We are a small robot workshop. Schools, clinics and offices ask us for a way to disinfect rooms between uses, with nobody inside. We need a mobile robot that disinfects with ultraviolet light (UV-C) and is steered by phone from another room.

1. Volume and price: 50 a year, to sell at about 5,000 dollars. There is no money for moulds, and our printers take pieces up to 250 mm long and wide.
2. Room: at least 20 mJ/cm² on surfaces that face the robot 2.4 m away, all round, in 15 minutes from one spot. Desk tops 750 mm high must be lit too.
3. Floor: at least 8 mJ/cm² over 18 m² within 75 minutes, including where the robot stood.
4. Battery: 1.6 hours of room treatment on a charge. It charges in place from our stock charger: 14.6 V, 4 A, two-pin GX16 plug.
5. Size: at most 550 mm long and wide and 1,200 mm high. It must turn within a 700 mm circle.
6. Mass: at most 16 kg, as one person carries it when it has no power. The lifting point must take 430 N.
7. Travel: at least 0.25 m/s, over 1 in 12 ramps and 6 mm door sills. It must stop before a stair edge, and still work after hitting a wall at full speed.
8. Safety: all UV must go out, without relying on software, when a person approaches from any side, the robot is lifted, a person sensor fails or a stop button is pressed.
9. Environment: dry indoor floors, rooms up to 40 °C, and 60 °C in a parked van. The outside must bear its own UV, and no cables may show.
10. Service: customers change lamps and reach fuses with one hand tool, with the robot standing.
11. Feedback: it must warn aloud before treatment, show its battery's state, and check that the lamps still shine.

## Design

**What the light has to reach**

A low-pressure UV-C lamp turns about 30% of its power into 253.7 nm light, so a 50 W lamp gives some 15 W. At 2.4 m, over 900 s, that averages 15 / (π² × 2.4²) × 900 = 238 J/m², or 24 mJ/cm². These lamps are twin tubes, though. End-on, one tube hides the other and about 14 mJ/cm² is left, which misses the 20 asked. With two lamps side by side, at least two tubes show from every side, which gives about 28. So there are two.

Lamps behind windows in the body would be better protected, but the body would shade them and they would sit below the desks. They stand in an open tower instead, with bare quartz from 477 to 984 mm above the floor. Nearly half of that is above a 750 mm desk.

Four 6 mm stainless rods on an 88 mm circle guard the tubes and hide little light. They are TIG-welded to a laser-cut ring below and a spun cap above. A PTFE guide and a silicone sponge, which both bear UV-C, hold the lamps' tips. Lamps vary from 533 to 535 mm, so the tips press 2 to 4 mm into the sponge.

**Staying on its drive wheels at a ramp**

Turning on the spot calls for two driven wheels near mid-length with a castor at each end. A steered axle would need room to manoeuvre.

Two rigid castors fail at the foot of a ramp. With the wheels trailing, the front castor touches 157 mm ahead of the axle and the rear one 163 mm behind. With the front castor 13 mm up a 1 in 12 slope, the drive wheels would hang about 7 mm in the air. The rear castor must rise 13.6 mm, so it sits on a swing arm that gives 15.7 mm (120 mm × sin 7.5°). The arm lies across the robot, so its lever is the same ahead and in reverse. Its spring gives 25 N at rest, or 12 N at the castor (25 × 58 / 120).

The axle lies 20 mm behind mid-length, so that the weight holds the rigid front castor down.

**Torque at each wheel**

The robot weighs about 144 N. On the ramp, slope (12 N), acceleration at 0.5 m/s² (7 N) and rolling drag (about 4 N) make 23 N. At a 62.5 mm radius that is 0.7 N·m a wheel. A 6 mm sill asks more: 48 N × 26.7 mm = 1.3 N·m. The bought gear motors are rated at 2 N·m, and their driver's current limit allows about 3. Their own bearings take 120 N sideways against at most 64 N at a wheel, on a ramp, so there is no outer bearing.

The motors leave 90 mm between their inner ends. A 12.8 V, 24 Ah lithium iron phosphate battery in the usual 77 mm wide case stands there upright in its 83 mm tray. It suits the charger and keeps the mass low.

**Metal carries, print covers**

A self-supporting printed body would creep under its screws and warm up in the van. The load path is therefore metal: a 3 mm chassis plate, posts, a 2 mm shelf for the electrics, posts, a 5 mm deck, posts, and a 5 mm lamp plate. Plates are laser-cut 5052 aluminium and posts are turned 6061. Neither needs tooling.

The shell has 13 kinds of large piece. Even at 10,000 dollars a mould, moulding would add 2,600 dollars to each of the first year's 50 robots, so the shell is printed. PLA softens at about 50 °C and fails in the van. ASA shrinks and lifts from the bed on large pieces. PETG lasts to about 70 °C and gets a UV-blocking paint. Inside, 25 W of losses into an airflow that carries about 3.1 W/K add 8 K to a 40 °C room.

The turret is 374 mm across its arms and the printers take 250, so it is glued up from four segments, at most 213 mm wide, that part at its vent slots. Screws that clamp the skirt and turret bear on brass sleeves, so the plastic carries no preload. The front and rear skirt panels have pads 12 mm proud, with a 4 mm wall round them instead of 3.

**A lane of light under the chassis**

The tower cannot light the floor below the robot. A third mercury lamp would be cheap light, but a glass tube does not belong 30 mm above the floor on a robot that crosses door sills. Twelve 275 nm LEDs in one row, 32 mm apart, cover a 384 mm lane. At 15 mm/s, 0.6 W on the floor gives 0.6 / (0.384 × 0.015) = 104 J/m², or 10 mJ/cm². Each group of four sits on an aluminium bar whose countersinks are the reflectors and which carries the heat to the chassis.

**Putting the UV out**

Four infrared sensors, one on each face, look for people. Eight distance sensors, one in each corner of the chassis and two at each end, look down and notice a lifted robot or a stair edge. Two hardware channels, each with its own comparators and latches, cut the lamps and floor lights. The stop button has a contact for each channel. They need no software.

The corner sensors see a stair edge 46 mm before a trailing castor. Just after a reversal, though, the castor still points forward and touches 183 mm from mid-length, right below their line, and the 46 mm is gone. The end sensors therefore look down through the panels' flanges at 217 mm, which leaves 34 mm even then. From 0.3 m/s at 2 m/s², braking takes 0.3² / (2 × 2) = 23 mm, or about 30 mm with the controller's reaction, so speed is held to 0.3 m/s.

**Building it and getting back in**

The chassis gets its castors, floor lights, tray and posts, then the equipped shelf and the skirt. Each drive is built on its own plate and goes in from below. The deck, tower posts and turret follow. The battery is lowered through the turret and strapped down. Then come the lamp plate, foot, lamps and welded cage, and the four shoulders slide in last.

Leads run inside, through grommets in the shelf and along the deck posts. Loops let the drives, front shoulders and lamp plate be moved before they are unplugged. One 2.5 mm key frees a shoulder (one screw) and the cage (four), so fuses and lamps are in the customer's reach.

**Against the brief**

The changes called for below, such as the radar and the wider, ballasted stance, are not yet in the model that follows, and hold up its release.

- **Price:** not costed, which must be done before release. Printing, laser-cut plate and bought drives serve it.
- **Room dose:** to be tested; about 28 mJ/cm² from the worst side, less the rods' shadow. Desk tops are lit.
- **Floor:** dose to be tested, at about 10 mJ/cm². Time is 52 minutes of straight travel for 18 m², which leaves 23 for turns and overlap. The LEDs run hot, an estimated 82 °C in a 40 °C room, and need a first sample.
- **Battery:** met by estimate when new, on a draw that is to be measured. 307 Wh / 140 W = 2.19 hours when new and run right down, and 1.76 with a fifth lost, too near the 1.6 asked to be sure; 18 Ah would give 1.64 and then only 1.31. Sixteen 6 Ah cells, 32 mm thick and 70 mm long, fit the usual 18 Ah case in two layers. The charger's socket is at the rear.
- **Size:** met, at 486 × 486 × 1,102 mm (limit 550 × 550 × 1,200), with a 635 mm turning circle (limit 700).
- **Mass:** not shown. The estimated 14.7 kg leaves 1.3 kg below the limit for the radar, camera, further sensors, buffers and ballast, whose mass is to be worked out.
- **Lifting at 430 N:** met by estimate, to be tested with a straight and an off-centre pull. The ring takes a whole hand, 100 mm wide inside, in 10 mm wire. Even as a loose beam its crown bears 430 × 110 / 4 = 11,800 N·mm, which is 120 MPa over 98 mm³; annealed 304 yields at about 205. A ring of 5 mm wire for two or three fingers would reach about 230 even with its crown's ends held fast, and 455 as a loose beam. A 4 mm plate welded under the cap's 1.5 mm roof leaves only 7 mm of it to bend. A pull 40 mm off centre puts up to 5.1 N/mm on the plate's edge, so 6 × 5.1 × 7 / 1.5² = 95 MPa in the roof.
- **Speed and ramp:** speed and torque are met, at 0.3 m/s for the 0.25 asked and 0.7 of 2 N·m. At the foot of a ramp the tail sinks, and the rear end sensors come to 30 - 197 / 12 = 14 mm from the floor, the rear corner ones to 16 mm. Their range begins at 20 mm, so they must sit about 7 mm higher, and it is to be tested that they don't report a lost floor there.
- **Sill:** torque is met. The drive wheels need a grip of 0.47, to be tested.
- **Stair edge:** not met at every angle, and to be tested. It is seen at least 217 - 183 = 34 mm ahead of the castor, against about 30 mm to stop. But the drive wheels run 193 mm out and the corner sensors only 160, so an edge almost along the path can drop a wheel unseen; each wheel needs sensors before and behind it.
- **Bump:** to be tested. The print may whiten at the pad's lower corners.
- **UV shut-off:** not met for a person who keeps still, whom infrared sensors miss, nor for anyone in a room near skin temperature, about 34 °C. A sensor that goes blind while powered isn't noticed either, so each must be made to respond to a test source in its view before every treatment. The rest is provided in hardware, to be tested. Radar presence sensors must find the room empty before any UV is lit, and join them in both channels whenever the motors' relay is open, as the robot's own travel would trip them; the tower may light only then. Their number, places and leads are to be worked out, and the radar is to be tested on someone lying still, with the lamps and fan on. The floor lights, lit on the move, need a further person sensor.
- **Heat, UV and cables:** the shell bears the heat, with 10 K in hand in the van; the battery is there at its usual storage limit of 60 °C, which its maker must confirm. How long the paint lasts under UV-C is to be tested, and so are the unpainted sensor lenses, voltage indicator, stop button and rubber covers. No cable shows.
- **Service:** met. The robot hangs from the cage's screws, so wedge-lock washers hold them; threadlocker would have to be renewed at each change of lamps. Changing the battery is a workshop job, as the tower must come off.
- **Feedback:** the warning and the lamp check are met, with a speaker and a UV sensor beside the lamps. The battery's state isn't: there is a voltage indicator, but the voltage hardly falls until the battery is almost empty, so the controller must count charge and show on the phone what is left.
- **Phone:** not shown. An ESP32 can carry the link, its range to be tested, but no camera shows the driver the way; one must be added.

One more danger remains. A push of about 4 N at the top rocks the robot back onto two rubber buffers, from which it returns. About 24 N that way topples it. Buffers must stand further out on all sides, within 550 mm and the 700 mm turning circle, and ballast lie low, within 16 kg; the push this bears, a hit against a wall and the clearance on ramps are to be worked out and tested.

design.py (build123d, millimetres) builds the pieces and their assembly, and ends with product, the parts list, where each made piece names the folder of its shop programs. Its other words: bodies: what moves as one, the first standing still; joins: how the copies of a body hold; joints: a tree, each at 0 in the pose drawn; stops: copies that meet at the end of a range; rolls: how it runs on the floor; springs: their two ends; cables: drawn only; order: each copy with the way it comes from, and how far; show: about six seconds of the product at work; along: threaded on before the wire is fixed; yearly: how many are made in a year; spec: the ratings, loads, sizes and flows of such a product; drives: what moves each axis. Part 1 of 4:

FILE: design.py
"""A UV-C disinfection robot that is steered by phone from another room. The front faces -y; the robot's own left is +x."""

import math
from functools import cache

from build123d import *


CLEAR = {3: 3.4, 4: 4.5, 5: 5.5, 6: 6.6}  # clearance holes
CLINCH = {3: (4.2, 6.3, 1.5), 4: (5.4, 7.9, 2), 5: (6.4, 8.7, 2), 6: (8.7, 11, 4)}  # self-clinching nuts: hole, body, height
SINK = {4: 9, 5: 11.2}  # countersinks for ISO 10642
TAP_DRILL, PITCH = {3: 2.5, 4: 3.3, 5: 4.2}, {3: 0.5, 4: 0.7, 5: 0.8, 8: 1.25, 10: 1.5}
DRILL_PAST, POINT = 3, math.tan(math.radians(31))  # drilled depth under a thread; a 118 degree point
INSERT = {4: (5, 8)}  # heat-set inserts: hole, length
SENSOR_PILOT = 1.9  # for the sensors' ST2.2 tapping screws in PETG
LOCK, LOCK_T = {3: (3.4, 7), 4: (4.4, 7.6), 5: (5.4, 9), 6: (6.5, 10.8)}, 1.8  # wedge-lock washer pairs (DIN 25201) under screws with a short grip: bore, outside; thickness
SLEEVE = {4: (4.5, 6, 9, 0.8), 5: (6, 8, 12, 1)}  # flanged brass sleeves bear the screws' preload through the prints: bore, outside, flange, its thickness
THIN, SHEET, PLATE = 2, 3, 5  # aluminium gauges
BEND_R = {THIN: 2, SHEET: 4}

# Swivel castor, from its data sheet
CASTOR_D = 50  # wheel diameter
CASTOR_W = 20  # tread width
CASTOR_H = 70  # total height, floor to plate top
CASTOR_PL = 60  # plate length
CASTOR_PW = 60  # plate width
CASTOR_PT = 2  # plate thickness
CASTOR_HX = 48  # bolt holes apart, along the plate's length
CASTOR_HY = 48  # bolt holes apart, along its width
CASTOR_HOLE = 6.2  # bolt hole
CASTOR_OFF = 23  # axle behind the swivel axis
CASTOR_HUB = 25  # hub length, between the fork's legs
CASTOR_AXLE = 6  # axle bolt
CASTOR_T = 2  # fork sheet thickness
CASTOR_RACE = 40  # diameter of the swivel bearing
CASTOR_RH = 8  # height of the swivel bearing

# Flanged plain bush, from its data sheet
BUSH_BORE = 10  # shaft diameter, h9
BUSH_PLAY = 0.06  # in the bore, once it is pressed in
BUSH_OD = 12  # housing bore, H7
BUSH_L = 7  # length in all, flange included
BUSH_FLANGE = 18  # flange diameter
BUSH_T = 1  # flange thickness

# Fan, from its data sheet
FAN_S = 60  # side of the square frame
FAN_T = 15  # depth of the frame
FAN_P = 50  # pitch of the four screw holes
FAN_HOLE = 4.3  # screw hole
FAN_FL = 7.5  # thickness of each of the two flanges
FAN_BORE = 57  # air duct's inner diameter
FAN_HUB = 29  # rotor hub's diameter
FAN_BLADES = 7  # blades
FAN_ARMS = 3  # struts that hold the motor
FAN_ARM = 2.4  # depth of the struts
FAN_WIRE = 1.2  # lead's outer diameter

# Loudspeaker, from its data sheet
SPEAKER_W = 52  # frame's width, both ways
SPEAKER_DEEP = 32  # depth behind the flange
SPEAKER_CUT = 48  # cut-out
SPEAKER_PITCH = 42  # between the screw holes, both ways
SPEAKER_HOLE = 3.4  # screw hole
SPEAKER_TRAY = 18  # basket depth
SPEAKER_MAG = 40  # magnet diameter
SPEAKER_MAG_T = 8  # magnet thickness
SPEAKER_MAG_ID = 20  # magnet's hole
SPEAKER_PLATE = 3  # thickness of each steel plate at the magnet

# Ring terminal, from its data sheet
LUG_HOLE = 5.3  # hole in the ring
LUG_B = 9.5  # ring's outer diameter
LUG_T = 0.8  # ring thickness
LUG_F = 7.3  # from the stud's axis to the sleeve
LUG_H = 10.5  # sleeve length
LUG_BARREL = 4.0  # barrel's outer diameter; its bore is BARREL - 2 T
LUG_BARRELL = 4.8  # barrel length
LUG_SLEEVE = 4.9  # sleeve diameter before crimping

# Power switch, from its data sheet
BUTTON_BARREL = 22  # barrel thread, major diameter
BUTTON_HEAD = 25  # head diameter
BUTTON_HEAD_H = 2.2  # head height
BUTTON_BUTTON = 17  # button diameter
BUTTON_RAISE = 0.3  # how far the button stands above the head
BUTTON_TRAVEL = 3  # button travel
BUTTON_THREAD_L = 16  # threaded length behind the panel's front
BUTTON_DEPTH = 30  # depth behind the panel's front, without the tabs
BUTTON_TABS = [[-5.5, 0], [0, 0], [5.5, 0]]  # tabs' places, x and y
BUTTON_TAB_L = 7  # tab length
BUTTON_NUT = 25  # nut across flats
BUTTON_PANEL = 2  # panel thickness for which the nut is drawn
BUTTON_RING = []  # diameter of the light ring, on lit sizes

# Emergency stop, from its data sheet
STOP_D = 22  # threaded body in the hole
STOP_COLLAR = 29.5  # collar diameter
STOP_COLLAR_H = 11  # collar height
STOP_HEAD = 30  # mushroom head diameter
STOP_HEAD_H = 19  # head height
STOP_RISE = 39  # head's top above the panel, without a key
STOP_TRAVEL = 5  # travel to the latch
STOP_KEY_D = 0  # lock barrel in the head, 0 for twist release
STOP_PANEL = 2  # panel thickness that it is drawn for
STOP_MAX_PANEL = 5  # thickest panel
STOP_NUT = 29  # fixing ring diameter
STOP_NUT_H = 6  # fixing ring height
STOP_DEEP = 47  # depth behind the panel's front, without solder tabs
STOP_BLOCK_W = 10  # width of one contact block
STOP_BLOCK_L = 38  # length of the contact blocks
STOP_BLOCKS = 2  # contact blocks side by side
STOP_SCREW = 5.5  # head of a terminal screw, turned from behind (0: solder tabs)
STOP_TERM_W = 0  # solder tab's width (0: screw terminals)
STOP_TERM_T = 0  # solder tab's thickness
STOP_TERM_L = 0  # solder tab's length

# GX16 charge socket, from its data sheet
CHARGE_RING = 2  # pins on the circle
CHARGE_MID = 0  # pins in the middle, 0 or 1
CHARGE_PC = 7.6  # pins' circle
CHARGE_PIND = 2  # pin diameter
CHARGE_THREAD = 16  # thread, pitch 1 mm
CHARGE_FRONT = 11.5  # from the panel's back to the front end
CHARGE_FLANGE = 19  # flange diameter
CHARGE_FT = 2.5  # flange thickness
CHARGE_REAR = 16  # diameter behind the flange
CHARGE_BACK = 7.5  # from the panel's back to the insert's end
CHARGE_CUP = 4.5  # length of the solder cups
CHARGE_L = 23.5  # length overall
CHARGE_INSIDE = 13.2  # bore for the plug
CHARGE_NUT = 18  # nut across flats
CHARGE_NUTT = 2  # nut thickness

# Skirt
BASE, CORNER_R, WALL, SEAM = 432, 6, 3, 0.5
SKIRT_Z, BELT_Z = 22, 148  # lower edge; where the shoulders begin
PANEL_W, PANEL_FACE, PANEL_R = 186, 231, 4
PAD_H, PAD_OUT, PAD_R, END_PAD, SIDE_PAD = 31, 12, 5, (142, 60), (40, 45)  # pads: width, lower edge
BACKING, BACKING_Z = 1, (110, 114)  # the front and rear pads take bumps, so the wall behind them is thicker; where that runs out
SIDE_COVER_D, SIDE_COVER_T, SIDE_COVER_Z = 50, 3, 107  # a rubber cover on each side
SIDE_COVER_HOLE = 40  # the tyre's tread is cleaned through it
FLANGE_T, CORNER_FLANGE, PANEL_FLANGE = 4, 192, 210  # lower flanges and how far in they reach
RIB_T, RIB_IN, RIB_TOP = 8, 198, 138  # a panel slides up between the ribs of two corners
DOVETAIL, DOVETAIL_Y, DOVETAIL_PLAY, DOVETAIL_LEAD = (4, 7, 4), 205.5, 0.3, 1  # neck, head and depth of its tongues
CORNER_SCREWS, PANEL_SCREW = [(125, -200), (200, -125)], (0, -220)
COVER_SCREW, COVER_LUG = (178, 158), (12, 197, 164)  # one screw in the side holds each shoulder: along, height; its lug: width, how far in, top
BUFFER, BUFFERS = (12, 10.1, 5), [(-200, 204), (200, 204)]  # rubber buffers meet the floor before the tail does
RAIL_IN, RAIL_H, RAIL_END = 208, 5, 190  # rail behind the shoulder's rim

# Shoulders and trapezoid panels
SHOULDER_Z, SHOULDER_W, SHOULDER_R = 258, 354, 4
COVER_Z = SHOULDER_Z - SEAM  # the shoulders slide in under the deck
VENT_X, VENT_PITCH, VENTS, VENT_W, VENT_Z = 104, 11, 6, 5, (155, 239)
FRONT_TOP, SIDE_TOP, ARM_TIP = 88, 56, 187  # top widths of the panels, and their top edge
TONGUE_W, TONGUE_T, TONGUE_L, TONGUE_PLAY = 100, 4, 17, 0.3  # a panel's tongue lies between the skirt and an ear of the shelf
SHOULDER_IN, PANEL_IN, PANEL_BACK = 106, 135, 205  # how far tops and sides reach in
BOSS_D, BOSS_H = 11, 12
PEGS, PEG_NECK, PEG_HEAD, PEG_L, PEG_LEAD = [(114, -30), (114, -55)], 8, 16, 7, 1  # pegs under the deck bear each shoulder's top: radius and angle
PANEL_BOSSES = [(-15, -152), (15, -152)]
PIR_Z, SIDE_PIR_Z, PIR_D, PIR_PITCH, PIR_SEAT = 217, 207, 12, 21, 7
PIR_BEZEL_D, PIR_BEZEL_H = 22, 3  # round the two side sensors
METER_AT, METER_FACE, METER_BODY = (-119, -134), (72, 34, 5), (68, 30, 16)
BUTTON_AT, BEZEL_D, BEZEL_H, BEZEL_SLOPE, BUTTON_HOLE = (124, -122), 44, 6, (5, 2), 22.3  # 22 mm control hole
CHARGE_Z, CHARGE_HOLE = 182, 16.3  # GX16 charge socket at the rear

# Deck and turret
DECK_R, DECK_HOLE_R, DECK_BLEND, DECK_MARGIN = 127, 74, 10, 4
DECK_Z = SHOULDER_Z + PLATE
TURRET_R, TURRET_Z, TURRET_ROUND, TURRET_BLEND, ARM_T, ARM_ROUND = 119, 397, 9, 26, 7, 3
LIP_R, LIP_Z, LEDGE_Z, MOUTH_R = 107.5, 401, 393, 100
SLOT_W, SLOT_Z, SLOT_ANGLES = 10, (286, 377), (30, 150, 210, 330)
SONAR_Z, SONAR_PITCH, SONAR_D, SONAR_L, SONAR_HOLES = 333.5, 26, 16, 12, [(-8, -20.5), (8, 20.5)]  # HC-SR04
TURRET_SCREWS, TURRET_FLOOR = [(-86, 0), (86, 0), *[(x, y) for y in (-76, 76) for x in (-52, 52)]], 5
BATTERY_WAY = (84, 188, 4)  # the battery lifts out through the deck and the turret
DOWEL, DOWEL_R, DOWEL_Z, KEY, KEY_R, JOINT_PLAY = (3, 12), 110, 389, (10, 12), 98, 0.2  # a dowel above and a key below line up each seam of the turret
STOP_Y, STOP_Z, STOP_SEAT = TURRET_R + 0.5, 340, 34  # stop button in the turret's back

# Tower
HEIGHT = 1102
FOOT_D, FOOT_Z, FOOT_H, FOOT_T, FOOT_R, FOOT_HOLE = 206, 424, 29.5, 1, 9, 78
CAGE_D, CAGE_T, CAGE_WINDOW, ROD_D, ROD_CIRCLE = 106, 4, 75, 6, 88
ROD_SPIGOT, ROD_HOLE, ROD_POINT = 4, 4.2, 2  # a rod stands on its shoulder, and the cap on its chamfered tip
SPACER_D, SPACER_H = 10, 5  # the cage's disc stands clear of the foot
CAGE_Z = FOOT_Z + SPACER_H
CAGE_SCREW_R = 45
CAP_D, CAP_Z, CAP_H, CAP_T, CAP_R, CAP_HOLE = 97, 1022, 36, 1.5, 3.5, 10.5
CAP_PLATE = (80, 4)  # welded under the cap's roof, which would bend under an off-centre pull
ROD_L = CAP_Z - CAP_T - CAGE_Z
STEM_D, STEM_TOP, STEM_H = 34, 14, 11
STEM_M, STEM_L, STEM_PILOT, STEM_RELIEF, STEM_TAP = 10, 20, 2, (7.8, 3), 10  # the plain pilot centres it in the cap
RING_WIRE, RING_W, RING_CROWN, RING_CORNER = 10, 120, 200, 15  # a whole hand goes in
LAMP_Y, LAMP_Z, LAMP_L, TUBE_D, TUBE_PITCH = 14, 457, 535, 17.5, 21  # 2G11 lamps of this class are 533 to 535 long
LAMP_BASE, TUBE_SEAT, PIN_PITCH, PIN_D, PIN_L = (44, 24, 20), 8, 11, 2.4, 7  # 2G11 base
HOLDER, HOLDER_POCKET, HOLDER_PLAY, HOLDER_PITCH = (48, 27.6), 15, 0.3, 34  # the pocket shrouds the pins, and lets a tip follow the cage by 11 mm
CUSHION_D, CUSHION_T, CUSHION_HOLE = 66, 12, 10  # silicone sponge that the lamps' tips press 2 to 4 mm into with about 15 N a lamp
GUIDE_T, GUIDE_HOLE, GUIDE_LEAD, GUIDE_WALL = 4, 18.5, 0.8, 2.5  # a PTFE guide under the sponge takes each tube's tip in a hole of its own
GUIDE_FORK, GUIDE_FORK_PLAY, GUIDE_SPACER = 12, 0.2, (4.3, 8, CUSHION_T)  # its fork on one rod keeps it square to the holders
PROBE_X, PROBE_D, PROBE_H, PROBE_HOLE = 32, 10, 25, 8.5  # UV sensor
EARTH_AT = (-33, 0)  # the tower's earth stud
LAMP_PLATE_D, LAMP_PLATE_Z = 186, FOOT_Z - FOOT_T - PLATE

# Frame
CHASSIS_W, CHASSIS_CORNER, CHASSIS_TAB, NOTCH = 414, 28, 226.5, (89, 114, 196)
CHASSIS_Z = SKIRT_Z + FLANGE_T + SHEET  # top face
POST_D, POST_EDGE, POST_XY, POST_TAP, TOMMY = 10, 0.3, 60, 15, (3, 30)  # four M5 on a 170 circle; cross hole for a tommy bar
STUD_L, STUD_IN = 25, 12  # studs join post to post through the shelf and the deck
OUTER_POST = (178, 138)
SHELF_SIZE, SHELF_Z, EAR_W, EAR_TIP = (380, 312), 136, 80, 223
TAB_X, TAB_W, TAB_Z, TAB_TOP = 131, 70, 180, 215  # fan and speaker tabs
LEFT_RISER, RIGHT_RISER, GROMMET_HOLE = (95, 116), (-62, 106), 20  # grommets, each in front and at the rear
GROMMETS = [(x, s * y) for x, y in (LEFT_RISER, RIGHT_RISER) for s in (-1, 1)]

# Drive
WHEEL_D, WHEEL_W, TRACK = 125, 24, 386
AXLE_Y = 20  # behind the centre of mass, so that the robot's weight keeps it on the rigid front castor
DRIVE_PLATE = [(38, 110, 58), (110, 179, 136)]  # each drive is built on a plate under the chassis, and drops out with it: from, to, width
DRIVE_WINDOW = [(43, 126, 48), (126, 178, 80), (178, 208, 128)]
DRIVE_HOLES = [(x, y) for x in (120, 168) for y in (-58, 58)]
FACE_X = 176  # gearbox face; the hub's and wheel's z runs outward from it
GEAR_D, GEAR_L, CAN_L, ENCODER_L, MOTOR_BOSS, MOTOR_PCD, MOTOR_TAP = 42, 50, 67, 14, 25, 32, 8  # its two ball bearings take 120 N sideways; a wheel carries 48 N, and 64 N on a ramp
SHAFT_D, SHAFT_FLAT, SHAFT_L, FLAT_L = 8, 7, 22, 16
BRACKET_W, BRACKET_FOOT, BRACKET_R, BRACKET_HOLES = 76, 48, 25, [(x, y) for x in (-20, -38) for y in (-28, 28)]
HUB_Z, HUB_D, SET_SCREW_Z = 4, 20, 10
HUB_BORE_L = SHAFT_L - HUB_Z  # the shaft stops where the reamed bore ends
HUB_FLANGE_D, HUB_FLANGE_Z, WEB_Z, WEB_T, WHEEL_PCD = 44, 14, 20, 5, 32
CHASSIS_LOW = CHASSIS_Z - SHEET
AXLE_H = WHEEL_D / 2 - CHASSIS_LOW  # above the drive plate

# Castors
CASTOR_Y, CASTOR_WELL = 160, 102
HAT_W, HAT_SPAN, HAT_L, HAT_HOLES = 104, 160, 70, [(x, y) for x in (-71, 71) for y in (-22, 22)]
PIVOT_X, PIVOT_Z, PIVOT_PLAY = 120, 56, 0.3  # the rear castor's arm lies across the robot, so that its lever is the same ahead and in reverse
SWING = 7.5  # degrees: 16 mm at the castor, which keeps the drive wheels down at the foot of a 1 in 12 ramp
SWING_W, SWING_TAPER, SWING_FORK, SWING_EAR, SWING_SLOT = 68, 76, 56, 28, (14, 11)  # the arm: width, where it narrows, over its ears, an ear's width, slot for the stop post
PIVOT_L, PIVOT_EAR, PIVOT_HOLES = SWING_FORK + 2 * (BUSH_T + PIVOT_PLAY), 10, [(0, -13), (0, 13)]
SPRING_X, STOP_POST_D, STOP_POST_TAP, STOP_POST_TOMMY_Z = 62, 18, 13, 26
SPRING_D, SPRING_WIRE, SPRING_COILS, SPRING_FREE, SPRING_L = 21, 1.4, 9, 86, 36  # 25 to 29 N, which puts 15 to 17 N on the castor with its own weight
SPRING_PILOT, SPRING_FLANGE = 17, (24, 2)

# Battery and electrics
BATTERY, TERMINAL_H, TERMINALS = (77, 181, 165), 2, [(24, -74), (24, 74)]  # the usual 18 Ah case, here with 24 Ah; M5 terminals
TRAY, TRAY_H, TRAY_SIDES, TRAY_HOLES = (79, 183), 26, (60, 160), [(0, -55), (0, 55)]
PAD_T, FOAM_T, FOAM_SQUEEZE = 3, 12, 4
BATTERY_Z = CHASSIS_Z + THIN + PAD_T
STRAP_W, STRAP_SPAN, STRAP_L, STRAP_PITCH = 82, 126, 40, 110
STRAP_H = BATTERY_Z + BATTERY[2] + FOAM_T - FOAM_SQUEEZE - SHELF_Z
BALLASTS_AT, BALLAST, BALLAST_PITCH = [(-146, -60), (-98, -60)], (40, 124, 28), 138
FUSE_AT, FUSE_PITCH = (0, -122), 56
SPOT_PITCH, SPOT_HOLE, LIGHT_Y = 32, 13, -101.5  # one row of twelve UV-C spots, each 70 across on the floor, between the battery and the front castor
LIGHT, LIGHT_SPOTS, LIGHT_HOLES = (126, 15), [((k - 1.5) * SPOT_PITCH, 0) for k in range(4)], [(s * SPOT_PITCH, 0) for s in (-1, 1)]
LIGHTS = [(k * len(LIGHT_SPOTS) * SPOT_PITCH, LIGHT_Y) for k in (-1, 0, 1)]
REFLECTOR_H, REFLECTOR_THROAT, REFLECTOR_MOUTH = 4, 8, 12
FLOOR_SENSORS, FLOOR_WINDOW, FLOOR_STANDOFF = (320, 366), (26, 10), 16  # a distance sensor looks down in each corner, from 30 mm
EDGE_SENSORS, EDGE_OPENING = (100, 434), (26, 15)  # two more at each end look down ahead of a castor that points forward, through the panel's flange
FLOOR_SENSOR, FLOOR_EAR, FLOOR_PITCH, FLOOR_PLUG = (29.5, 13, 13.5), (7.5, 1.5), 37, (0, 0, 7.5)
PCB_T, BOARD, BOARD_X, STANDOFF_L = 1.6, (110, 200), 126, 10
BOARD_HOLES = [(x, y) for x in (-50, 50) for y in (-95, 0, 95)]
BOARD_Z = SHELF_Z - THIN + STANDOFF_L
PLUGS = {"battery": (-22, -90), "ballast 1": (-46, -79), "ballast 2": (-37, -79), "power": (24, -68), "charge": (48, -66),  # sockets on the board; no plug fits one of another kind
         "right motor": (28, -21), "left motor": (46, -21), "meter": (-48, -38), "stop": (-46, -18), "sonar": (-47, 23), "fan": (-47, 37), "uv": (-47, 50), "speaker": (47, 9),
         **{f"pir {k + 1}": (47, 29 + 13 * k) for k in range(4)}, **{f"floor {k + 1}": (-47, 61 + 8 * k) for k in range(4)},
         "floor 5": (-2, -78), "floor 6": (12, -78), "floor 7": (-2, 78), "floor 8": (-26, 78),
         **{f"light {k + 1}": (-28 + 10 * k, -18) for k in range(3)}}
TIE_W, TIE_T, TIE_HEAD, TIE_Z = 3.6, 1.2, (4.6, 6.4, 6.2), 222  # the tower's leads are tied to the two rear deck posts
LAMP_BUNDLE = {"lamp 1": (5, 270), "earth": (2.6, 312), "lamp 2": (5, 354)}  # diameter, and angle round the post
SENSOR_BUNDLE = {"uv": (3, 282), "sonar": (3.5, 250), **{f"stop {k + 1}": (1.8, 222 - 20 * k) for k in range(4)}}
XT60_PITCH, XT30_PITCH, VH_PITCH, XH_PITCH, LIGHT_PLUG = 7.2, 5, 3.96, 2.5, (-57, 0)

UP, DOWN = (Align.CENTER, Align.CENTER, Align.MIN), (Align.CENTER, Align.CENTER, Align.MAX)
CUT = Mode.SUBTRACT


def polar(r, angle):
    return r * math.cos(math.radians(angle)), r * math.sin(math.radians(angle))


def grid(dx, dy):
    """The corners of a rectangle about the origin."""
    return [(x * dx / 2, y * dy / 2) for y in (-1, 1) for x in (-1, 1)]


def spun(points, angle):
    """Plan points turned about the robot's axis."""
    c, s = polar(1, angle)
    return [(x * c - y * s, x * s + y * c) for x, y in points]


def side_view(*points, radii=(), plane=Plane.XZ):
    """A closed outline in an upright plane; radii: (index of a corner, radius)."""
    with BuildSketch(plane) as view:
        with BuildLine():
            Polyline(*points, close=True)
        make_face()
        for k, r in radii:
            fillet(view.vertices().sort_by_distance((*points[k], 0))[0], r)
    return view.sketch


def hat_section(width, height, span, t):
    """Section of a bent hat that stands on z = 0; width and height are inside sizes."""
    a, r = width / 2, BEND_R[t]
    inner = [(-span / 2, 0), (-a, 0), (-a, height), (a, height), (a, 0), (span / 2, 0)]
    outer = [(span / 2, t), (a + t, t), (a + t, height + t), (-a - t, height + t), (-a - t, t), (-span / 2, t)]
    return side_view(*inner, *outer, radii=[(1, r + t), (2, r), (3, r), (4, r + t), (7, r), (8, r + t), (9, r + t), (10, r)])


def steps(rows):
    """Rectangles in a row along x: from, to, width."""
    with BuildSketch() as plan:
        for start, end, width in rows:
            with Locations((start, 0)):
                Rectangle(end - start, width, align=(Align.MIN, Align.CENTER))
    return plan.sketch


def tapped(m, depth):
    """The room of a blind tapped hole that runs down from z = 0."""
    core = TAP_DRILL[m] / 2
    with BuildPart() as hole:
        revolve(side_view((0, 0), (m / 2, 0), (m / 2, -depth), (core, -depth), (core, -depth - DRILL_PAST), (0, -depth - DRILL_PAST - core * POINT)), Axis.Z)
    return hole.part


# ---------------------------------------------------------------- Shell (built about the robot's axis, on the floor)

SKIRT_H = BELT_Z - SKIRT_Z
SHOULDER_LEAN = (BASE - SHOULDER_W) / 2 / (SHOULDER_Z - BELT_Z)
SHOULDER_WALL = WALL * math.hypot(1, SHOULDER_LEAN)  # measured level
PANEL_LEAN = math.degrees(math.atan2(PANEL_FACE - ARM_TIP, SHOULDER_Z - BELT_Z))
SIDES = (0, 90, 180, 270)  # front, left, rear, right


def on_panel(x, z):
    """A place on the front panel's sloping face, with z pointing out of it."""
    y = -PANEL_FACE + (z - BELT_Z) * math.tan(math.radians(PANEL_LEAN))
    return Location((x, y, z), (90 - PANEL_LEAN, 0, 0))


def on_shoulder(x):
    """The place of a cover screw on the shoulders' front face, with z pointing out of it."""
    z = COVER_SCREW[1]
    return Location((x, SHOULDER_LEAN * (z - BELT_Z) - BASE / 2, z), (90 - math.degrees(math.atan(SHOULDER_LEAN)), 0, 0))


COVER_SCREWS = [Rot(0, 0, a) * on_shoulder(s * COVER_SCREW[0]) for a in SIDES[1::2] for s in (-1, 1)]  # front left, rear left, rear right, front right


def dovetail(side, z, play=0):
    """Plan of the tongue on the front panel's left (1) or right (-1) edge, at height z."""
    (neck, head, deep), edge = DOVETAIL, PANEL_W / 2
    half = [(edge - 1, neck / 2 + play), (edge + 1, neck / 2 + play), (edge + deep + play, head / 2 + play)]
    points = [(side * x, y - DOVETAIL_Y) for x, y in half + [(x, -y) for x, y in half[::-1]]]
    return side_view(*points[::-side], plane=Plane.XY.offset(z))


def make_skirt_corner():
    edge, (wide, lug_in, lug_top) = PANEL_W / 2 + DOVETAIL_PLAY, COVER_LUG
    with BuildPart() as corner:
        with BuildSketch(Plane.XY.offset(SKIRT_Z)):
            RectangleRounded(BASE, BASE, CORNER_R)
            RectangleRounded(BASE - 2 * WALL, BASE - 2 * WALL, CORNER_R - WALL, mode=CUT)
        extrude(amount=SKIRT_H)
        with BuildSketch(Plane.XY.offset(SKIRT_Z)):
            RectangleRounded(BASE, BASE, CORNER_R)
            Rectangle(2 * CORNER_FLANGE, 2 * CORNER_FLANGE, mode=CUT)
        extrude(amount=FLANGE_T)
        with Locations((edge, -edge, 0)):
            Box(BASE, BASE, BASE, align=(Align.MIN, Align.MAX, Align.MIN), mode=Mode.INTERSECT)
        along, out, deep = edge + RIB_T / 2, (BASE / 2 + RIB_IN) / 2, BASE / 2 - RIB_IN
        with BuildSketch(Plane.XY.offset(SKIRT_Z)):  # ribs that take the panels' tongues
            with Locations(Location((along, -out)), Location((out, -along), 90)):
                Rectangle(RIB_T, deep)
        extrude(amount=RIB_TOP - SKIRT_Z)
        for side, angle in ((1, 0), (-1, 90)):
            turn = Rot(0, 0, angle)
            extrude(turn * dovetail(side, SKIRT_Z, DOVETAIL_PLAY), RIB_TOP - SKIRT_Z, dir=(0, 0, 1), mode=CUT)
            loft([turn * dovetail(side, SKIRT_Z, DOVETAIL_PLAY + DOVETAIL_LEAD), turn * dovetail(side, SKIRT_Z + 2 * DOVETAIL_LEAD, DOVETAIL_PLAY)], mode=CUT)
        wall, seat, top, start = BASE / 2 - 2, BASE / 2 - SHOULDER_WALL, BELT_Z + RAIL_H, edge + RIB_T
        foot = seat - TONGUE_PLAY
        rail = [(wall, BELT_Z - 3 - wall + RAIL_IN), (wall, BELT_Z), (foot, BELT_Z), (foot - SHOULDER_LEAN * RAIL_H, top), (RAIL_IN, top), (RAIL_IN, BELT_Z - 3)]
        lug = [(wall, BELT_Z - 3 - wall + lug_in), (wall, BELT_Z), (seat, BELT_Z), (seat - SHOULDER_LEAN * (lug_top - BELT_Z), lug_top), (lug_in, lug_top), (lug_in, BELT_Z - 3)]
        for plane, way in ((Plane.YZ, -1), (Plane.XZ, 1)):  # a lug on each wall, so that one piece serves all four corners
            extrude(side_view(*[(way * r, z) for r, z in rail], plane=plane.offset(start)), RAIL_END - start, dir=plane.z_dir)
            extrude(side_view(*[(way * r, z) for r, z in lug], plane=plane.offset(COVER_SCREW[0])), wide / 2, both=True)
        with Locations(on_shoulder(COVER_SCREW[0]), COVER_SCREWS[0]):
            Cylinder(INSERT[4][0] / 2, WALL + INSERT[4][1] + 2, align=DOWN, mode=CUT)
        with Locations(*[(x, y, SKIRT_Z) for x, y in CORNER_SCREWS]):
            Cylinder(SLEEVE[4][1] / 2, FLANGE_T, align=UP, mode=CUT)
    return corner.part


def skirt_panel(pad_w, pad_z, backing=0):
    """A centre panel of the skirt, with a raised pad of that width and lower edge, and a wall that is so much thicker behind it."""
    with BuildPart() as panel:
        with BuildSketch(Plane.XY.offset(SKIRT_Z)) as plan:
            with Locations((0, -RIB_IN)):
                Rectangle(PANEL_W, PANEL_FACE - RIB_IN, align=(Align.CENTER, Align.MAX))
            fillet(plan.vertices().group_by(Axis.Y)[0], PANEL_R)
        extrude(amount=SKIRT_H)
        with Locations((0, WALL - PANEL_FACE, SKIRT_Z + FLANGE_T), (0, -PANEL_FLANGE, 0)):
            Box(PANEL_W - 2 * WALL, PANEL_FACE, BELT_Z, align=(Align.CENTER, Align.MIN, Align.MIN), mode=CUT)
        for side in (-1, 1):
            extrude(dovetail(side, SKIRT_Z), RIB_TOP - SKIRT_Z, dir=(0, 0, 1))
        with BuildSketch(Plane.XZ.offset(PANEL_FACE)):  # the raised pad
            with Locations((0, pad_z + PAD_H / 2)):
                RectangleRounded(pad_w, PAD_H, PAD_R + 2)
        extrude(amount=PAD_OUT)
        fillet(panel.faces().sort_by(Axis.Y)[0].edges(), PAD_R)
        back, low, high, deep = WALL - PANEL_FACE, pad_z + 5, pad_z + PAD_H - 3, PAD_OUT - 1
        inside, floor = back + backing, SKIRT_Z + FLANGE_T
        if backing:  # its slope leads the panel past the chassis
            extrude(side_view((back, floor), (inside, floor), (inside, BACKING_Z[0]), (back, BACKING_Z[1]), plane=Plane.YZ), PANEL_W / 2 - WALL, both=True)
        extrude(side_view((inside, low), (back - deep, low), (back - deep, high - deep), (inside, high + backing), plane=Plane.YZ), pad_w / 2 - 6, both=True, mode=CUT)
        with Locations((*PANEL_SCREW, SKIRT_Z)):
            Cylinder(SLEEVE[4][1] / 2, FLANGE_T, align=UP, mode=CUT)
    return panel.part


def make_skirt_panel():
    with BuildPart() as panel:
        add(skirt_panel(*END_PAD, BACKING))
        with Locations(*[(s * EDGE_SENSORS[0] / 2, -EDGE_SENSORS[1] / 2, SKIRT_Z) for s in (-1, 1)]):
            Box(*EDGE_OPENING, FLANGE_T, align=UP, mode=CUT)
    return panel.part


def make_side_skirt_panel():
    r = SIDE_COVER_HOLE / 2
    with BuildPart() as panel:
        add(skirt_panel(*SIDE_PAD))
        with BuildSketch(Plane((0, -PANEL_FACE, SIDE_COVER_Z), (0, 0, 1), (0, 1, 0))):
            Circle(r)
            Rectangle(r, r, rotation=-45, align=Align.MIN)  # a crown for printing, cut short under the cover
            Rectangle(SIDE_COVER_D - 3, SIDE_COVER_D, mode=Mode.INTERSECT)
        extrude(amount=WALL, mode=CUT)
    return panel.part


def make_side_cover():
    r, rim, t = SIDE_COVER_HOLE / 2, SIDE_COVER_D / 2, SIDE_COVER_T
    with BuildPart() as cover:
        revolve(side_view((0, t), (rim, t), (rim, 0), (r, 0), (r, -WALL), (r + 2, -WALL), (r, -WALL - 2), (r - 3, -WALL - 2), (r - 3, 0), (0, 0), radii=[(1, 1)]), Axis.Z)
    return cover.part


def make_tail_buffer():
    with BuildPart() as buffer:
        Cone(BUFFER[1] / 2, BUFFER[0] / 2, BUFFER[2], align=DOWN)
    return buffer.part


@cache
def shoulder():
    """The vented shoulder at the front left: a cover that slides out over its corner."""
    with BuildPart() as outside:
        for z, w in ((BELT_Z, BASE), (COVER_Z, BASE - 2 * SHOULDER_LEAN * (COVER_Z - BELT_Z))):
            with BuildSketch(Plane.XY.offset(z)):
                Rectangle(w, w)
        loft()
        fillet(outside.edges().group_by(Axis.Z)[1], CORNER_R)
        fillet(outside.edges().group_by(Axis.Z)[-1], SHOULDER_R)
    with BuildPart() as room:
        for z in (BELT_Z, COVER_Z - WALL):
            with BuildSketch(Plane.XY.offset(z)):
                w = BASE - 2 * SHOULDER_WALL - 2 * SHOULDER_LEAN * (z - BELT_Z)
                Rectangle(w, w)
        loft()
        fillet(room.edges().group_by(Axis.Z)[1], CORNER_R - WALL)
    with BuildPart() as part:
        add(outside.part)
        add(room.part, mode=CUT)
        with BuildSketch(Plane.XY.offset(COVER_Z)):
            Circle(SHOULDER_IN)
            with Locations(*[Location(polar(*at), -45) * Pos(PEG_NECK / 2 + 2, 0) for at in PEGS]):
                SlotOverall(40, PEG_NECK + 2 * SEAM, align=(Align.MAX, Align.CENTER))
        extrude(amount=-WALL, mode=CUT)
        for plane, top, way in ((Plane.XZ, FRONT_TOP, 1), (Plane.YZ, SIDE_TOP, -1)):  # what lies between two trapezoid panels
            foot, head = way * (PANEL_W / 2 + SEAM), way * (top / 2 + SEAM)
            extrude(side_view((foot, 0), (foot, BELT_Z), (head, SHOULDER_Z), (way * BASE, SHOULDER_Z), (way * BASE, 0), plane=plane), BASE, both=True, mode=Mode.INTERSECT)
        with BuildSketch(Plane.XZ.offset(SHOULDER_W / 2 - 10)):
            with Locations(*[(VENT_X + k * VENT_PITCH, sum(VENT_Z) / 2) for k in range(VENTS)]):
                SlotOverall(VENT_Z[1] - VENT_Z[0], VENT_W, rotation=90)
        extrude(amount=60, mode=CUT)
        with Locations(COVER_SCREWS[0]):
            CounterSinkHole(CLEAR[4] / 2, SINK[4] / 2, WALL + 1, counter_sink_angle=90)
    return part.part


def make_button_shoulder():
    with BuildPart() as part:
        add(shoulder())
        with Locations((*BUTTON_AT, COVER_Z)):
            Hole(BUTTON_HOLE / 2, WALL)
    return part.part


def make_meter_shoulder():
    with BuildPart() as part:
        add(mirror(shoulder(), Plane.YZ, mode=Mode.PRIVATE))
        with Locations((*METER_AT, COVER_Z)):
            Box(METER_BODY[0] + 0.4, METER_BODY[1] + 0.4, WALL, align=DOWN, mode=CUT)
    return part.part


def make_left_shoulder():  # rear
    with BuildPart() as part:
        add(mirror(shoulder(), Plane.XZ, mode=Mode.PRIVATE))
    return part.part


def make_right_shoulder():  # rear
    with BuildPart() as part:
        add(shoulder(), rotation=(0, 0, 180))
    return part.part


@cache
def trapezoid(top, sensor_z=PIR_Z):
    """A sloping centre panel of that top width, with the seat of its infrared sensor."""
    rise = SHOULDER_Z - BELT_Z
    lean, narrow = (PANEL_FACE - ARM_TIP) / rise, (PANEL_W - top) / 2 / rise
    with BuildPart() as room:
        for z in (BELT_Z, SHOULDER_Z - WALL):
            with BuildSketch(Plane.XY.offset(z)):
                with Locations((0, -PANEL_FACE + lean * (z - BELT_Z) + WALL * math.hypot(1, lean))):
                    Rectangle(PANEL_W - 2 * narrow * (z - BELT_Z) - 2 * WALL * math.hypot(1, narrow), 100, align=(Align.CENTER, Align.MIN))
        loft()
    with BuildPart() as panel:
        for z, w, face, back in ((BELT_Z, PANEL_W, PANEL_FACE, PANEL_BACK), (SHOULDER_Z, top, ARM_TIP, PANEL_IN)):
            with BuildSketch(Plane.XY.offset(z)):
                with Locations((0, -back)):
                    Rectangle(w, face - back, align=(Align.CENTER, Align.MAX))
        loft()
        fillet(panel.edges().group_by(Axis.Z)[1].group_by(Axis.Y)[0], PANEL_R)
        add(room.part, mode=CUT)
        split(bisect_by=Plane.XY.offset(BELT_Z + SEAM))
        front, tip = WALL + TONGUE_PLAY - PANEL_FACE, BELT_Z - TONGUE_L
        back = front + TONGUE_T
        extrude(side_view((front, BELT_Z + 7), (front, tip + 2), (front + 1, tip), (back - 1, tip), (back, tip + 2), (back, BELT_Z + 14), plane=Plane.YZ), TONGUE_W / 2, both=True)
        with Locations(*[(x, y, SHOULDER_Z) for x, y in PANEL_BOSSES]):
            Cylinder(BOSS_D / 2, BOSS_H, align=DOWN)
            Cylinder(INSERT[4][0] / 2, INSERT[4][1] + 2, align=DOWN, mode=CUT)
        face = Plane(on_panel(0, sensor_z))
        for depth, grow in ((2, 10), (PIR_SEAT, 0)):
            with BuildSketch(face.offset(-depth)):
                Rectangle(30 + grow, 18 + grow)
        loft()
        with Locations(face.offset(-PIR_SEAT)):
            Cylinder(PIR_D / 2 + 0.2, PIR_SEAT, align=UP, mode=CUT)
            with GridLocations(PIR_PITCH, 0, 2, 1):
                Cylinder(SENSOR_PILOT / 2, 5.5, align=UP, mode=CUT)
    return panel.part


def make_front_panel():
    return trapezoid(FRONT_TOP)


def make_side_panel():
    return trapezoid(SIDE_TOP, SIDE_PIR_Z)


def make_sensor_bezel():
    bore, rim, high = PIR_D / 2 + 0.2, PIR_BEZEL_D / 2, PIR_BEZEL_H
    with BuildPart() as bezel:
        revolve(side_view((bore, 0), (rim, 0), (rim, high - 0.5), (rim - 0.5, high), (rim - 2, high), (bore, 1)), Axis.Z)
    return bezel.part


def make_rear_panel():
    with BuildPart() as panel:
        add(trapezoid(FRONT_TOP))
        with Locations(on_panel(0, CHARGE_Z)):
            Hole(CHARGE_HOLE / 2, WALL)
    return panel.part


def cross(margin):
    """Plan of the deck, a ring with four arms, drawn in by margin."""
    with BuildSketch() as plan:
        Circle(DECK_R - margin)
        Rectangle(FRONT_TOP + 2 - 2 * margin, 2 * ARM_TIP)
        Rectangle(2 * ARM_TIP, SIDE_TOP + 2 - 2 * margin)
        fillet([v for v in plan.vertices() if math.hypot(v.X, v.Y) < DECK_R + 1], DECK_BLEND + margin)
        fillet([v for v in plan.vertices() if math.hypot(v.X, v.Y) > ARM_TIP], PANEL_R)
    return plan.sketch


def deck_window():
    """The battery's way up, with room at its sides for fingers and leads"""
    with BuildSketch() as plan:
        Circle(DECK_HOLE_R)
        RectangleRounded(*BATTERY_WAY)
        fillet([v for v in plan.vertices() if abs(v.Y) > 1 and math.hypot(v.X, v.Y) < DECK_HOLE_R + 1], BATTERY_WAY[2])
    return plan.sketch


POSTS = grid(2 * POST_XY, 2 * POST_XY)
PEG_SCREWS = [(sx * x, sy * y) for x, y in (polar(*at) for at in PEGS) for sx in (1, -1) for sy in (1, -1)]
BOSS_SCREWS = [p for a in SIDES for p in spun(PANEL_BOSSES, a)]
SHELL_SCREWS = PEG_SCREWS + BOSS_SCREWS
DOWELS = [Location((*polar(DOWEL_R, a), DOWEL_Z), (90, 0, 0)) for a in SLOT_ANGLES]
CAGE_SCREWS = [polar(CAGE_SCREW_R, a + 45) for a in SIDES]
HOLDER_SCREWS = grid(HOLDER_PITCH, 2 * LAMP_Y)


def make_deck_plate():
    with BuildPart() as deck:
        extrude(cross(0), PLATE)
        extrude(deck_window(), PLATE, mode=CUT)
        with Locations(*POSTS):
            Hole(CLEAR[5] / 2)
        with Locations(*TURRET_SCREWS):
            Hole(CLINCH[5][0] / 2)
        with Locations(*[(x, y, PLATE) for x, y in SHELL_SCREWS]):
            CounterSinkHole(CLEAR[4] / 2, SINK[4] / 2, counter_sink_angle=90)
    return deck.part


def make_cover_peg():
    neck, head, seat = PEG_NECK / 2, PEG_HEAD / 2, -SEAM - WALL
    with BuildPart() as peg:
        revolve(side_view((0, 0), (neck, 0), (neck, seat), (head - PEG_LEAD, seat), (head, seat - PEG_LEAD), (head, -PEG_L), (0, -PEG_L)), Axis.Z)
        Hole(2)  # M4
    return peg.part


@cache
def turret():
    """The drum with its four arms, whole."""
    arm, bore, far = DECK_Z + ARM_T, TURRET_R - WALL, ARM_TIP + 20
    with BuildPart() as drum:
        revolve(side_view((0, DECK_Z), (far, DECK_Z), (far, arm), (TURRET_R, arm), (TURRET_R, TURRET_Z), (LIP_R, TURRET_Z), (LIP_R, LIP_Z), (0, LIP_Z),
                          radii=[(3, TURRET_BLEND), (4, TURRET_ROUND), (6, 2)]), Axis.Z)
        extrude(cross(DECK_MARGIN), LIP_Z, mode=Mode.INTERSECT)
        flanks = [f for f in drum.faces() if f.bounding_box().min.Z < DECK_Z + 1 < f.bounding_box().max.Z]
        fillet([e for f in flanks for e in f.edges() if e.bounding_box().min.Z > DECK_Z + 1], ARM_ROUND)
        seat, floor, ledge = FOOT_D / 2 + 0.5, DECK_Z + TURRET_FLOOR, LEDGE_Z - 2
        revolve(side_view((0, DECK_Z), (DECK_HOLE_R, DECK_Z), (DECK_HOLE_R, floor), (bore, floor), (bore, ledge - bore + MOUTH_R), (MOUTH_R, ledge), (MOUTH_R, LEDGE_Z),
                          (seat, LEDGE_Z), (seat, LIP_Z), (0, LIP_Z), radii=[(3, 3)]), Axis.Z, mode=CUT)
        for angle in SLOT_ANGLES:
            with BuildSketch(Plane((*polar(bore - 5, angle), sum(SLOT_Z) / 2), (0, 0, 1), (*polar(1, angle), 0))):
                SlotOverall(SLOT_Z[1] - SLOT_Z[0], SLOT_W)
            extrude(amount=15, mode=CUT)
        extrude(Pos(0, 0, DECK_Z) * deck_window(), TURRET_FLOOR, mode=CUT)
        with Locations(*DOWELS):
            Cylinder((DOWEL[0] + JOINT_PLAY) / 2, DOWEL[1] + 1, mode=CUT)
        for points, d in ((POSTS, POST_D + 2), (TURRET_SCREWS, SLEEVE[5][1])):
            with Locations(*[(x, y, DECK_Z) for x, y in points]):
                Cylinder(d / 2, TURRET_FLOOR, align=UP, mode=CUT)
    return drum.part


def turret_segment(first, last, keyed=False):
    """The turret is wider than the printer's bed, and is glued up from four segments that part at its slots"""
    play, mode = (0, Mode.ADD) if keyed else (2 * JOINT_PLAY, CUT)
    with BuildPart() as segment:
        add(turret())
        extrude(side_view((0, 0), polar(BASE, first), polar(BASE, last), plane=Plane.XY), LIP_Z, dir=(0, 0, 1), mode=Mode.INTERSECT)
        with Locations(*[(*polar(KEY_R, a), DECK_Z) for a in (first, last)]):
            Box(KEY[0] + play, KEY[1] + play, TURRET_FLOOR, align=UP, mode=mode)
    return segment.part


def make_turret_front():
    back, wall, r = SONAR_L - TURRET_R, 2 - TURRET_R, SONAR_D / 2 + 0.3
    with BuildPart() as front:
        add(turret_segment(*SLOT_ANGLES[2:]))
        extrude(side_view((wall, SONAR_Z - 36), (back, SONAR_Z - 26), (back, SONAR_Z + 28), (wall, SONAR_Z + 28), plane=Plane.YZ), 12, both=True)  # seat of the ultrasonic sensor
        with Locations(Plane((0, back, SONAR_Z), (1, 0, 0), (0, -1, 0))):
            with GridLocations(0, SONAR_PITCH, 1, 2):
                Cylinder(r, SONAR_L + 5, align=UP, mode=CUT)
                Box(r, r, SONAR_L - 2, rotation=(0, 0, 45), align=(Align.MIN,) * 3, mode=CUT)  # a pointed crown behind the wall
            with Locations(*SONAR_HOLES):
                Cylinder(SENSOR_PILOT / 2, 6, align=UP, mode=CUT)
    return front.part


def make_turret_rear():
    inside, low, high, r = STOP_Y - STOP_MAX_PANEL, STOP_Z - STOP_SEAT / 2, STOP_Z + STOP_SEAT / 2, BUTTON_HOLE / 2
    with BuildPart() as rear:
        add(turret_segment(*SLOT_ANGLES[:2]))
        extrude(side_view((inside, high), (inside, low), (TURRET_R - 2, low - 4), (STOP_Y, low), (STOP_Y, high), plane=Plane.YZ), STOP_SEAT / 2, both=True)  # flat seat of the stop button
        with BuildSketch(Plane((0, inside - 1, STOP_Z), (0, 0, 1), (0, 1, 0))):
            Circle(r)
            Rectangle(r, r, rotation=-45, align=Align.MIN)  # a crown for printing, cut short under the collar
            Rectangle(STOP_COLLAR - 3, STOP_COLLAR, mode=Mode.INTERSECT)
        extrude(amount=STOP_MAX_PANEL + 2, mode=CUT)
    return rear.part


def make_turret_side():
    return turret_segment(SLOT_ANGLES[3], SLOT_ANGLES[0], keyed=True)


def make_button_bezel():
    with BuildPart() as bezel:
        revolve(side_view((BUTTON_HOLE / 2, 0), (BEZEL_D / 2, 0), (BEZEL_D / 2, BEZEL_H - BEZEL_SLOPE[1]), (BEZEL_D / 2 - BEZEL_SLOPE[0], BEZEL_H), (BUTTON_HOLE / 2, BEZEL_H)), Axis.Z)
    return bezel.part


# ---------------------------------------------------------------- Tower

def cup_section(d, h, t, r, hole):
    """Half section of a spun cup whose outer top face lies on z = 0."""
    return side_view((hole / 2, 0), (d / 2, 0), (d / 2, -h), (d / 2 - t, -h), (d / 2 - t, -t), (hole / 2, -t), radii=[(1, r), (4, r - t)])


def make_lamp_foot():
    with BuildPart() as foot:
        revolve(cup_section(FOOT_D, FOOT_H, FOOT_T, FOOT_R, FOOT_HOLE), Axis.Z)
        with Locations(*CAGE_SCREWS):
            Hole(CLEAR[4] / 2)
    return foot.part


def make_cap():
    with BuildPart() as cap:
        revolve(cup_section(CAP_D, CAP_H, CAP_T, CAP_R, CAP_HOLE), Axis.Z)
    return cap.part


def make_cap_plate():
    return washer(CAP_HOLE, *CAP_PLATE)

def make_cage_ring():
    with BuildPart() as ring:
        Cylinder(CAGE_D / 2, CAGE_T, align=UP)
        Hole(CAGE_WINDOW / 2)
        with PolarLocations(ROD_CIRCLE / 2, 4):
            Hole(ROD_HOLE / 2)
        with Locations(*CAGE_SCREWS):
            Hole(CLEAR[4] / 2)
    return ring.part


def make_cage_spacer():
    with BuildPart() as spacer:
        Cylinder(SPACER_D / 2, SPACER_H, align=UP)
        Hole(CLEAR[4] / 2)
    return spacer.part


def make_cage_rod():
    with BuildPart() as rod:
        r, spigot = ROD_D / 2, ROD_SPIGOT / 2
        revolve(side_view((0, 0), (spigot - 0.3, 0), (spigot, 0.3), (spigot, CAGE_T), (r, CAGE_T), (r, ROD_L - ROD_POINT), (r - ROD_POINT, ROD_L), (0, ROD_L)), Axis.Z)
    return rod.part


def make_ring_stem():
    (relief, gap), m = STEM_RELIEF, STEM_M / 2
    with BuildPart() as stem:
        revolve(side_view((0, STEM_H), (STEM_TOP / 2, STEM_H), (STEM_D / 2, 1), (STEM_D / 2, 0), (m, 0), (m, -STEM_PILOT), (relief / 2, -STEM_PILOT), (relief / 2, -STEM_PILOT - gap),
                          (m, -STEM_PILOT - gap), (m, 1 - STEM_L), (m - 1, -STEM_L), (0, -STEM_L)), Axis.Z)
        add(tapped(4, STEM_TAP).moved(Location((0, 0, -STEM_L), (180, 0, 0))), mode=CUT)
    return stem.part


def ring_path():
    """Half the lifting ring's centre line: the crown's half angle, where the leg begins, and the leg's length."""
    reach = RING_W / 2 - RING_WIRE / 2 - RING_CORNER
    half = math.degrees(math.asin(reach / (RING_CROWN - RING_CORNER)))
    centre = HEIGHT - CAP_Z - RING_WIRE / 2 - RING_CROWN + (RING_CROWN - RING_CORNER) * math.cos(math.radians(half))
    knee = (reach + polar(RING_CORNER, 45)[0], centre - polar(RING_CORNER, 45)[1])
    return half, knee, (knee[0] + knee[1] - STEM_D / 2 - 1) / math.sqrt(2)


def make_lifting_ring():
    half, (x, z), leg = ring_path()
    end = (x - leg / math.sqrt(2), z - leg / math.sqrt(2))
    with BuildPart() as ring:
        with BuildLine(Plane.XZ) as path:
            line = PolarLine(end, leg, 45)
            for r, angle in ((RING_CORNER, 135 - half), (RING_CROWN, 2 * half), (RING_CORNER, 135 - half)):
                line = JernArc(line @ 1, line % 1, r, angle)
            Line(line @ 1, (-end[0], end[1]))
        with BuildSketch(Plane((end[0], 0, end[1]), z_dir=(1, 0, 1))):
            Circle(RING_WIRE / 2)
        sweep(path=path.line)
    return ring.part


def make_cushion_plate():
    with BuildPart() as plate:
        Cylinder(CUSHION_D / 2, THIN, align=UP)
        Hole(CLEAR[4] / 2)
    return plate.part


def make_lamp_cushion():
    with BuildPart() as cushion:
        Cylinder(CUSHION_D / 2, CUSHION_T, align=UP)
        Hole(CUSHION_HOLE / 2)
    return cushion.part


TUBES = grid(TUBE_PITCH, 2 * LAMP_Y)


def make_lamp_guide():
    r = GUIDE_HOLE / 2 + GUIDE_WALL
    with BuildPart() as guide:
        with BuildSketch() as plan:
            RectangleRounded(TUBE_PITCH + 2 * r, 2 * LAMP_Y + 2 * r, r)
            Rectangle(ROD_CIRCLE / 2, GUIDE_FORK, align=(Align.MIN, Align.CENTER))
            fillet(plan.vertices().filter_by(lambda v: abs(v.Y) < GUIDE_FORK and 0 < v.X < CAGE_WINDOW / 2), 3)
            with Locations((ROD_CIRCLE / 2, 0)):
                Circle(ROD_D / 2 + GUIDE_FORK_PLAY, mode=CUT)
        extrude(amount=GUIDE_T)
        Hole(CLEAR[4] / 2)
        with Locations(*[Location((x, y, 0), (180, 0, 0)) for x, y in TUBES]):
            CounterSinkHole(GUIDE_HOLE / 2, GUIDE_HOLE / 2 + GUIDE_LEAD, counter_sink_angle=90)
    return guide.part


def make_lamp_plate():
    with BuildPart() as plate:
        with BuildSketch():
            Circle(LAMP_PLATE_D / 2)
            with PolarLocations(66, 4):
                SlotOverall(66, 30, rotation=90, mode=CUT)
            with GridLocations(0, 2 * LAMP_Y, 1, 2):  # for the lamp leads
                SlotOverall(20, 12, mode=CUT)
        extrude(amount=PLATE)
        for points, d in ((CAGE_SCREWS, CLINCH[4][0]), (HOLDER_SCREWS, CLEAR[3]), ([(PROBE_X, 0)], PROBE_HOLE)):
            with Locations(*points):
                Hole(d / 2)
        with Locations(*[(x, y, PLATE) for x, y in [*POSTS, EARTH_AT]]):
            CounterSinkHole(CLEAR[5] / 2, SINK[5] / 2, counter_sink_angle=90)
    return plate.part


def make_lamp_glass():
    """Twin quartz tubes, bridged under their tips."""
    with BuildPart() as glass:
        with Locations((-TUBE_PITCH / 2, 0, TUBE_SEAT), (TUBE_PITCH / 2, 0, TUBE_SEAT)):
            Cylinder(TUBE_D / 2, LAMP_L - TUBE_SEAT, align=UP)
        fillet(glass.edges().group_by(Axis.Z)[-1], 2)
        with Locations(Location((0, 0, LAMP_L - 20), (0, 90, 0))):
            Cylinder(5, TUBE_PITCH)
    return glass.part


def make_lamp_base():
    with BuildPart() as base:
        with BuildSketch():
            RectangleRounded(*LAMP_BASE[:2], 6)
        extrude(amount=LAMP_BASE[2])
        chamfer(base.edges().group_by(Axis.Z)[-1], 1)
        with Locations((-TUBE_PITCH / 2, 0, TUBE_SEAT), (TUBE_PITCH / 2, 0, TUBE_SEAT)):
            Cylinder(TUBE_D / 2 + 0.05, LAMP_BASE[2], align=UP, mode=CUT)
        with GridLocations(PIN_PITCH, 0, 4, 1):
            Cylinder(PIN_D / 2, PIN_L, align=DOWN)
    return base.part


HOLDER_H = LAMP_Z - LAMP_PLATE_Z - PLATE


def make_lamp_holder():
    with BuildPart() as holder:
        with BuildSketch():
            RectangleRounded(*HOLDER, 7.5)
        extrude(amount=HOLDER_H + HOLDER_POCKET)
        with BuildSketch(Plane.XY.offset(HOLDER_H)):
            RectangleRounded(LAMP_BASE[0] + 2 * HOLDER_PLAY, LAMP_BASE[1] + 2 * HOLDER_PLAY, 6)
        extrude(amount=HOLDER_POCKET, mode=CUT)
        chamfer(holder.faces().sort_by(Axis.Z)[-1].inner_wires()[0].edges(), 0.6)
        with Locations((0, 0, HOLDER_H)):
            with GridLocations(PIN_PITCH, 0, 4, 1):
                Hole(PIN_D / 2, PIN_L + 1)
        with GridLocations(HOLDER_PITCH, 0, 2, 1):
            Cylinder(1.5, 8, align=UP, mode=CUT)
    return holder.part


def make_uv_sensor():
    with BuildPart() as probe:
        revolve(side_view((0, PROBE_H), (PROBE_D / 2, PROBE_H), (PROBE_D / 2, 0), (4, 0), (4, -14), (0, -14), radii=[(1, 4.5)]), Axis.Z)
    return probe.part


# ---------------------------------------------------------------- Frame

BRACKET_NUTS = [(FACE_X + x, y) for x, y in BRACKET_HOLES]
BRACKET_SCREWS, DRIVE_SCREWS = ([(x, y + AXLE_Y) for x, y in points + spun(points, 180)] for points in (BRACKET_NUTS, DRIVE_HOLES))
HAT_SCREWS = [(x, y - CASTOR_Y) for x, y in HAT_HOLES]
SKIRT_SCREWS = [p for a in SIDES for p in spun(CORNER_SCREWS, a)]
PANEL_SCREWS = [p for a in SIDES for p in spun([PANEL_SCREW], a)]
LIGHT_SCREWS, SPOTS = ([(x + dx, y) for x, y in LIGHTS for dx, _ in points] for points in (LIGHT_HOLES, LIGHT_SPOTS))
FLOOR_AT = grid(*FLOOR_SENSORS) + grid(*EDGE_SENSORS)
FLOOR_SCREWS = [(x + s * FLOOR_PITCH / 2, y) for x, y in FLOOR_AT for s in (-1, 1)]
OUTER_POSTS = grid(2 * OUTER_POST[0], 2 * OUTER_POST[1])
SPRING_AT, PIVOT_SCREWS = (SPRING_X, CASTOR_Y), [(PIVOT_X + x, CASTOR_Y + y) for x, y in PIVOT_HOLES]
CHASSIS_NUTS, TOP_NUTS = HAT_SCREWS + PIVOT_SCREWS + TRAY_HOLES, SKIRT_SCREWS + PANEL_SCREWS + DRIVE_SCREWS
BALLAST_SCREWS = [(x, y + s * BALLAST_PITCH / 2) for x, y in BALLASTS_AT for s in (-1, 1)]
FUSE_SCREWS = [(FUSE_AT[0] + s * FUSE_PITCH / 2, FUSE_AT[1]) for s in (-1, 1)]
STRAP_SCREWS = [(-STRAP_PITCH / 2, 0), (STRAP_PITCH / 2, 0)]
SHELF_NUTS = BALLAST_SCREWS + FUSE_SCREWS + STRAP_SCREWS
BOARD_SCREWS = [(BOARD_X + x, y) for x, y in BOARD_HOLES]
TAB_Y = SHELF_SIZE[1] / 2 + BEND_R[THIN] + THIN  # outer faces of the tabs
CHASSIS_POST, DECK_POST, TOWER_POST = SHELF_Z - THIN - CHASSIS_Z, SHOULDER_Z - SHELF_Z, LAMP_PLATE_Z - DECK_Z


def make_chassis_plate():
    near, far, deep = NOTCH
    with BuildPart() as plate:
        with BuildSketch() as plan:
            Rectangle(CHASSIS_W, CHASSIS_W)
            chamfer(plan.vertices(), CHASSIS_CORNER)
            Rectangle(2 * near, 2 * CHASSIS_TAB)
            Rectangle(2 * CHASSIS_TAB, 2 * near)
            with PolarLocations(0, 4):  # notches for the skirt's ribs
                with GridLocations(near + far, 0, 2, 1):
                    with Locations((0, deep)):
                        Rectangle(far - near, 50, align=(Align.CENTER, Align.MIN), mode=CUT)
            with Locations((0, AXLE_Y)):
                with PolarLocations(0, 2):
                    add(steps(DRIVE_WINDOW), mode=CUT)
            fillet(plan.vertices(), 3)
            with Locations(*FLOOR_AT):
                RectangleRounded(*FLOOR_WINDOW, 2, mode=CUT)
        extrude(amount=SHEET)
        for points, d in (([(0, -CASTOR_Y), (0, CASTOR_Y)], CASTOR_WELL), (SPOTS, SPOT_HOLE), (LIGHT_SCREWS + FLOOR_SCREWS, CLINCH[3][0]),
                          (CHASSIS_NUTS + TOP_NUTS, CLINCH[4][0]), ([*POSTS, *OUTER_POSTS, SPRING_AT], CLEAR[5])):
            with Locations(*points):
                Hole(d / 2)
    return plate.part


def post(length):
    with BuildPart() as rod:
        Cylinder(POST_D / 2, length, align=UP)
        chamfer(rod.edges().filter_by(GeomType.CIRCLE), POST_EDGE)
        with Locations(Location((0, 0, length)), Location((0, 0, 0), (180, 0, 0))):
            add(tapped(5, POST_TAP), mode=CUT)
        with Locations(Location((0, 0, length - TOMMY[1]), (90, 0, 0))):
            Hole(TOMMY[0] / 2)
    return rod.part


def make_chassis_post():
    return post(CHASSIS_POST)


def make_deck_post():
    return post(DECK_POST)


def make_tower_post():
    return post(TOWER_POST)


def on_tab(side):
    """The middle of the speaker's (-1) or fan's (1) tab, on its outer face, from the shelf's top face."""
    return Location((-side * TAB_X, side * TAB_Y, TAB_Z - SHELF_Z), (-side * 90, 0, 90 - side * 90))
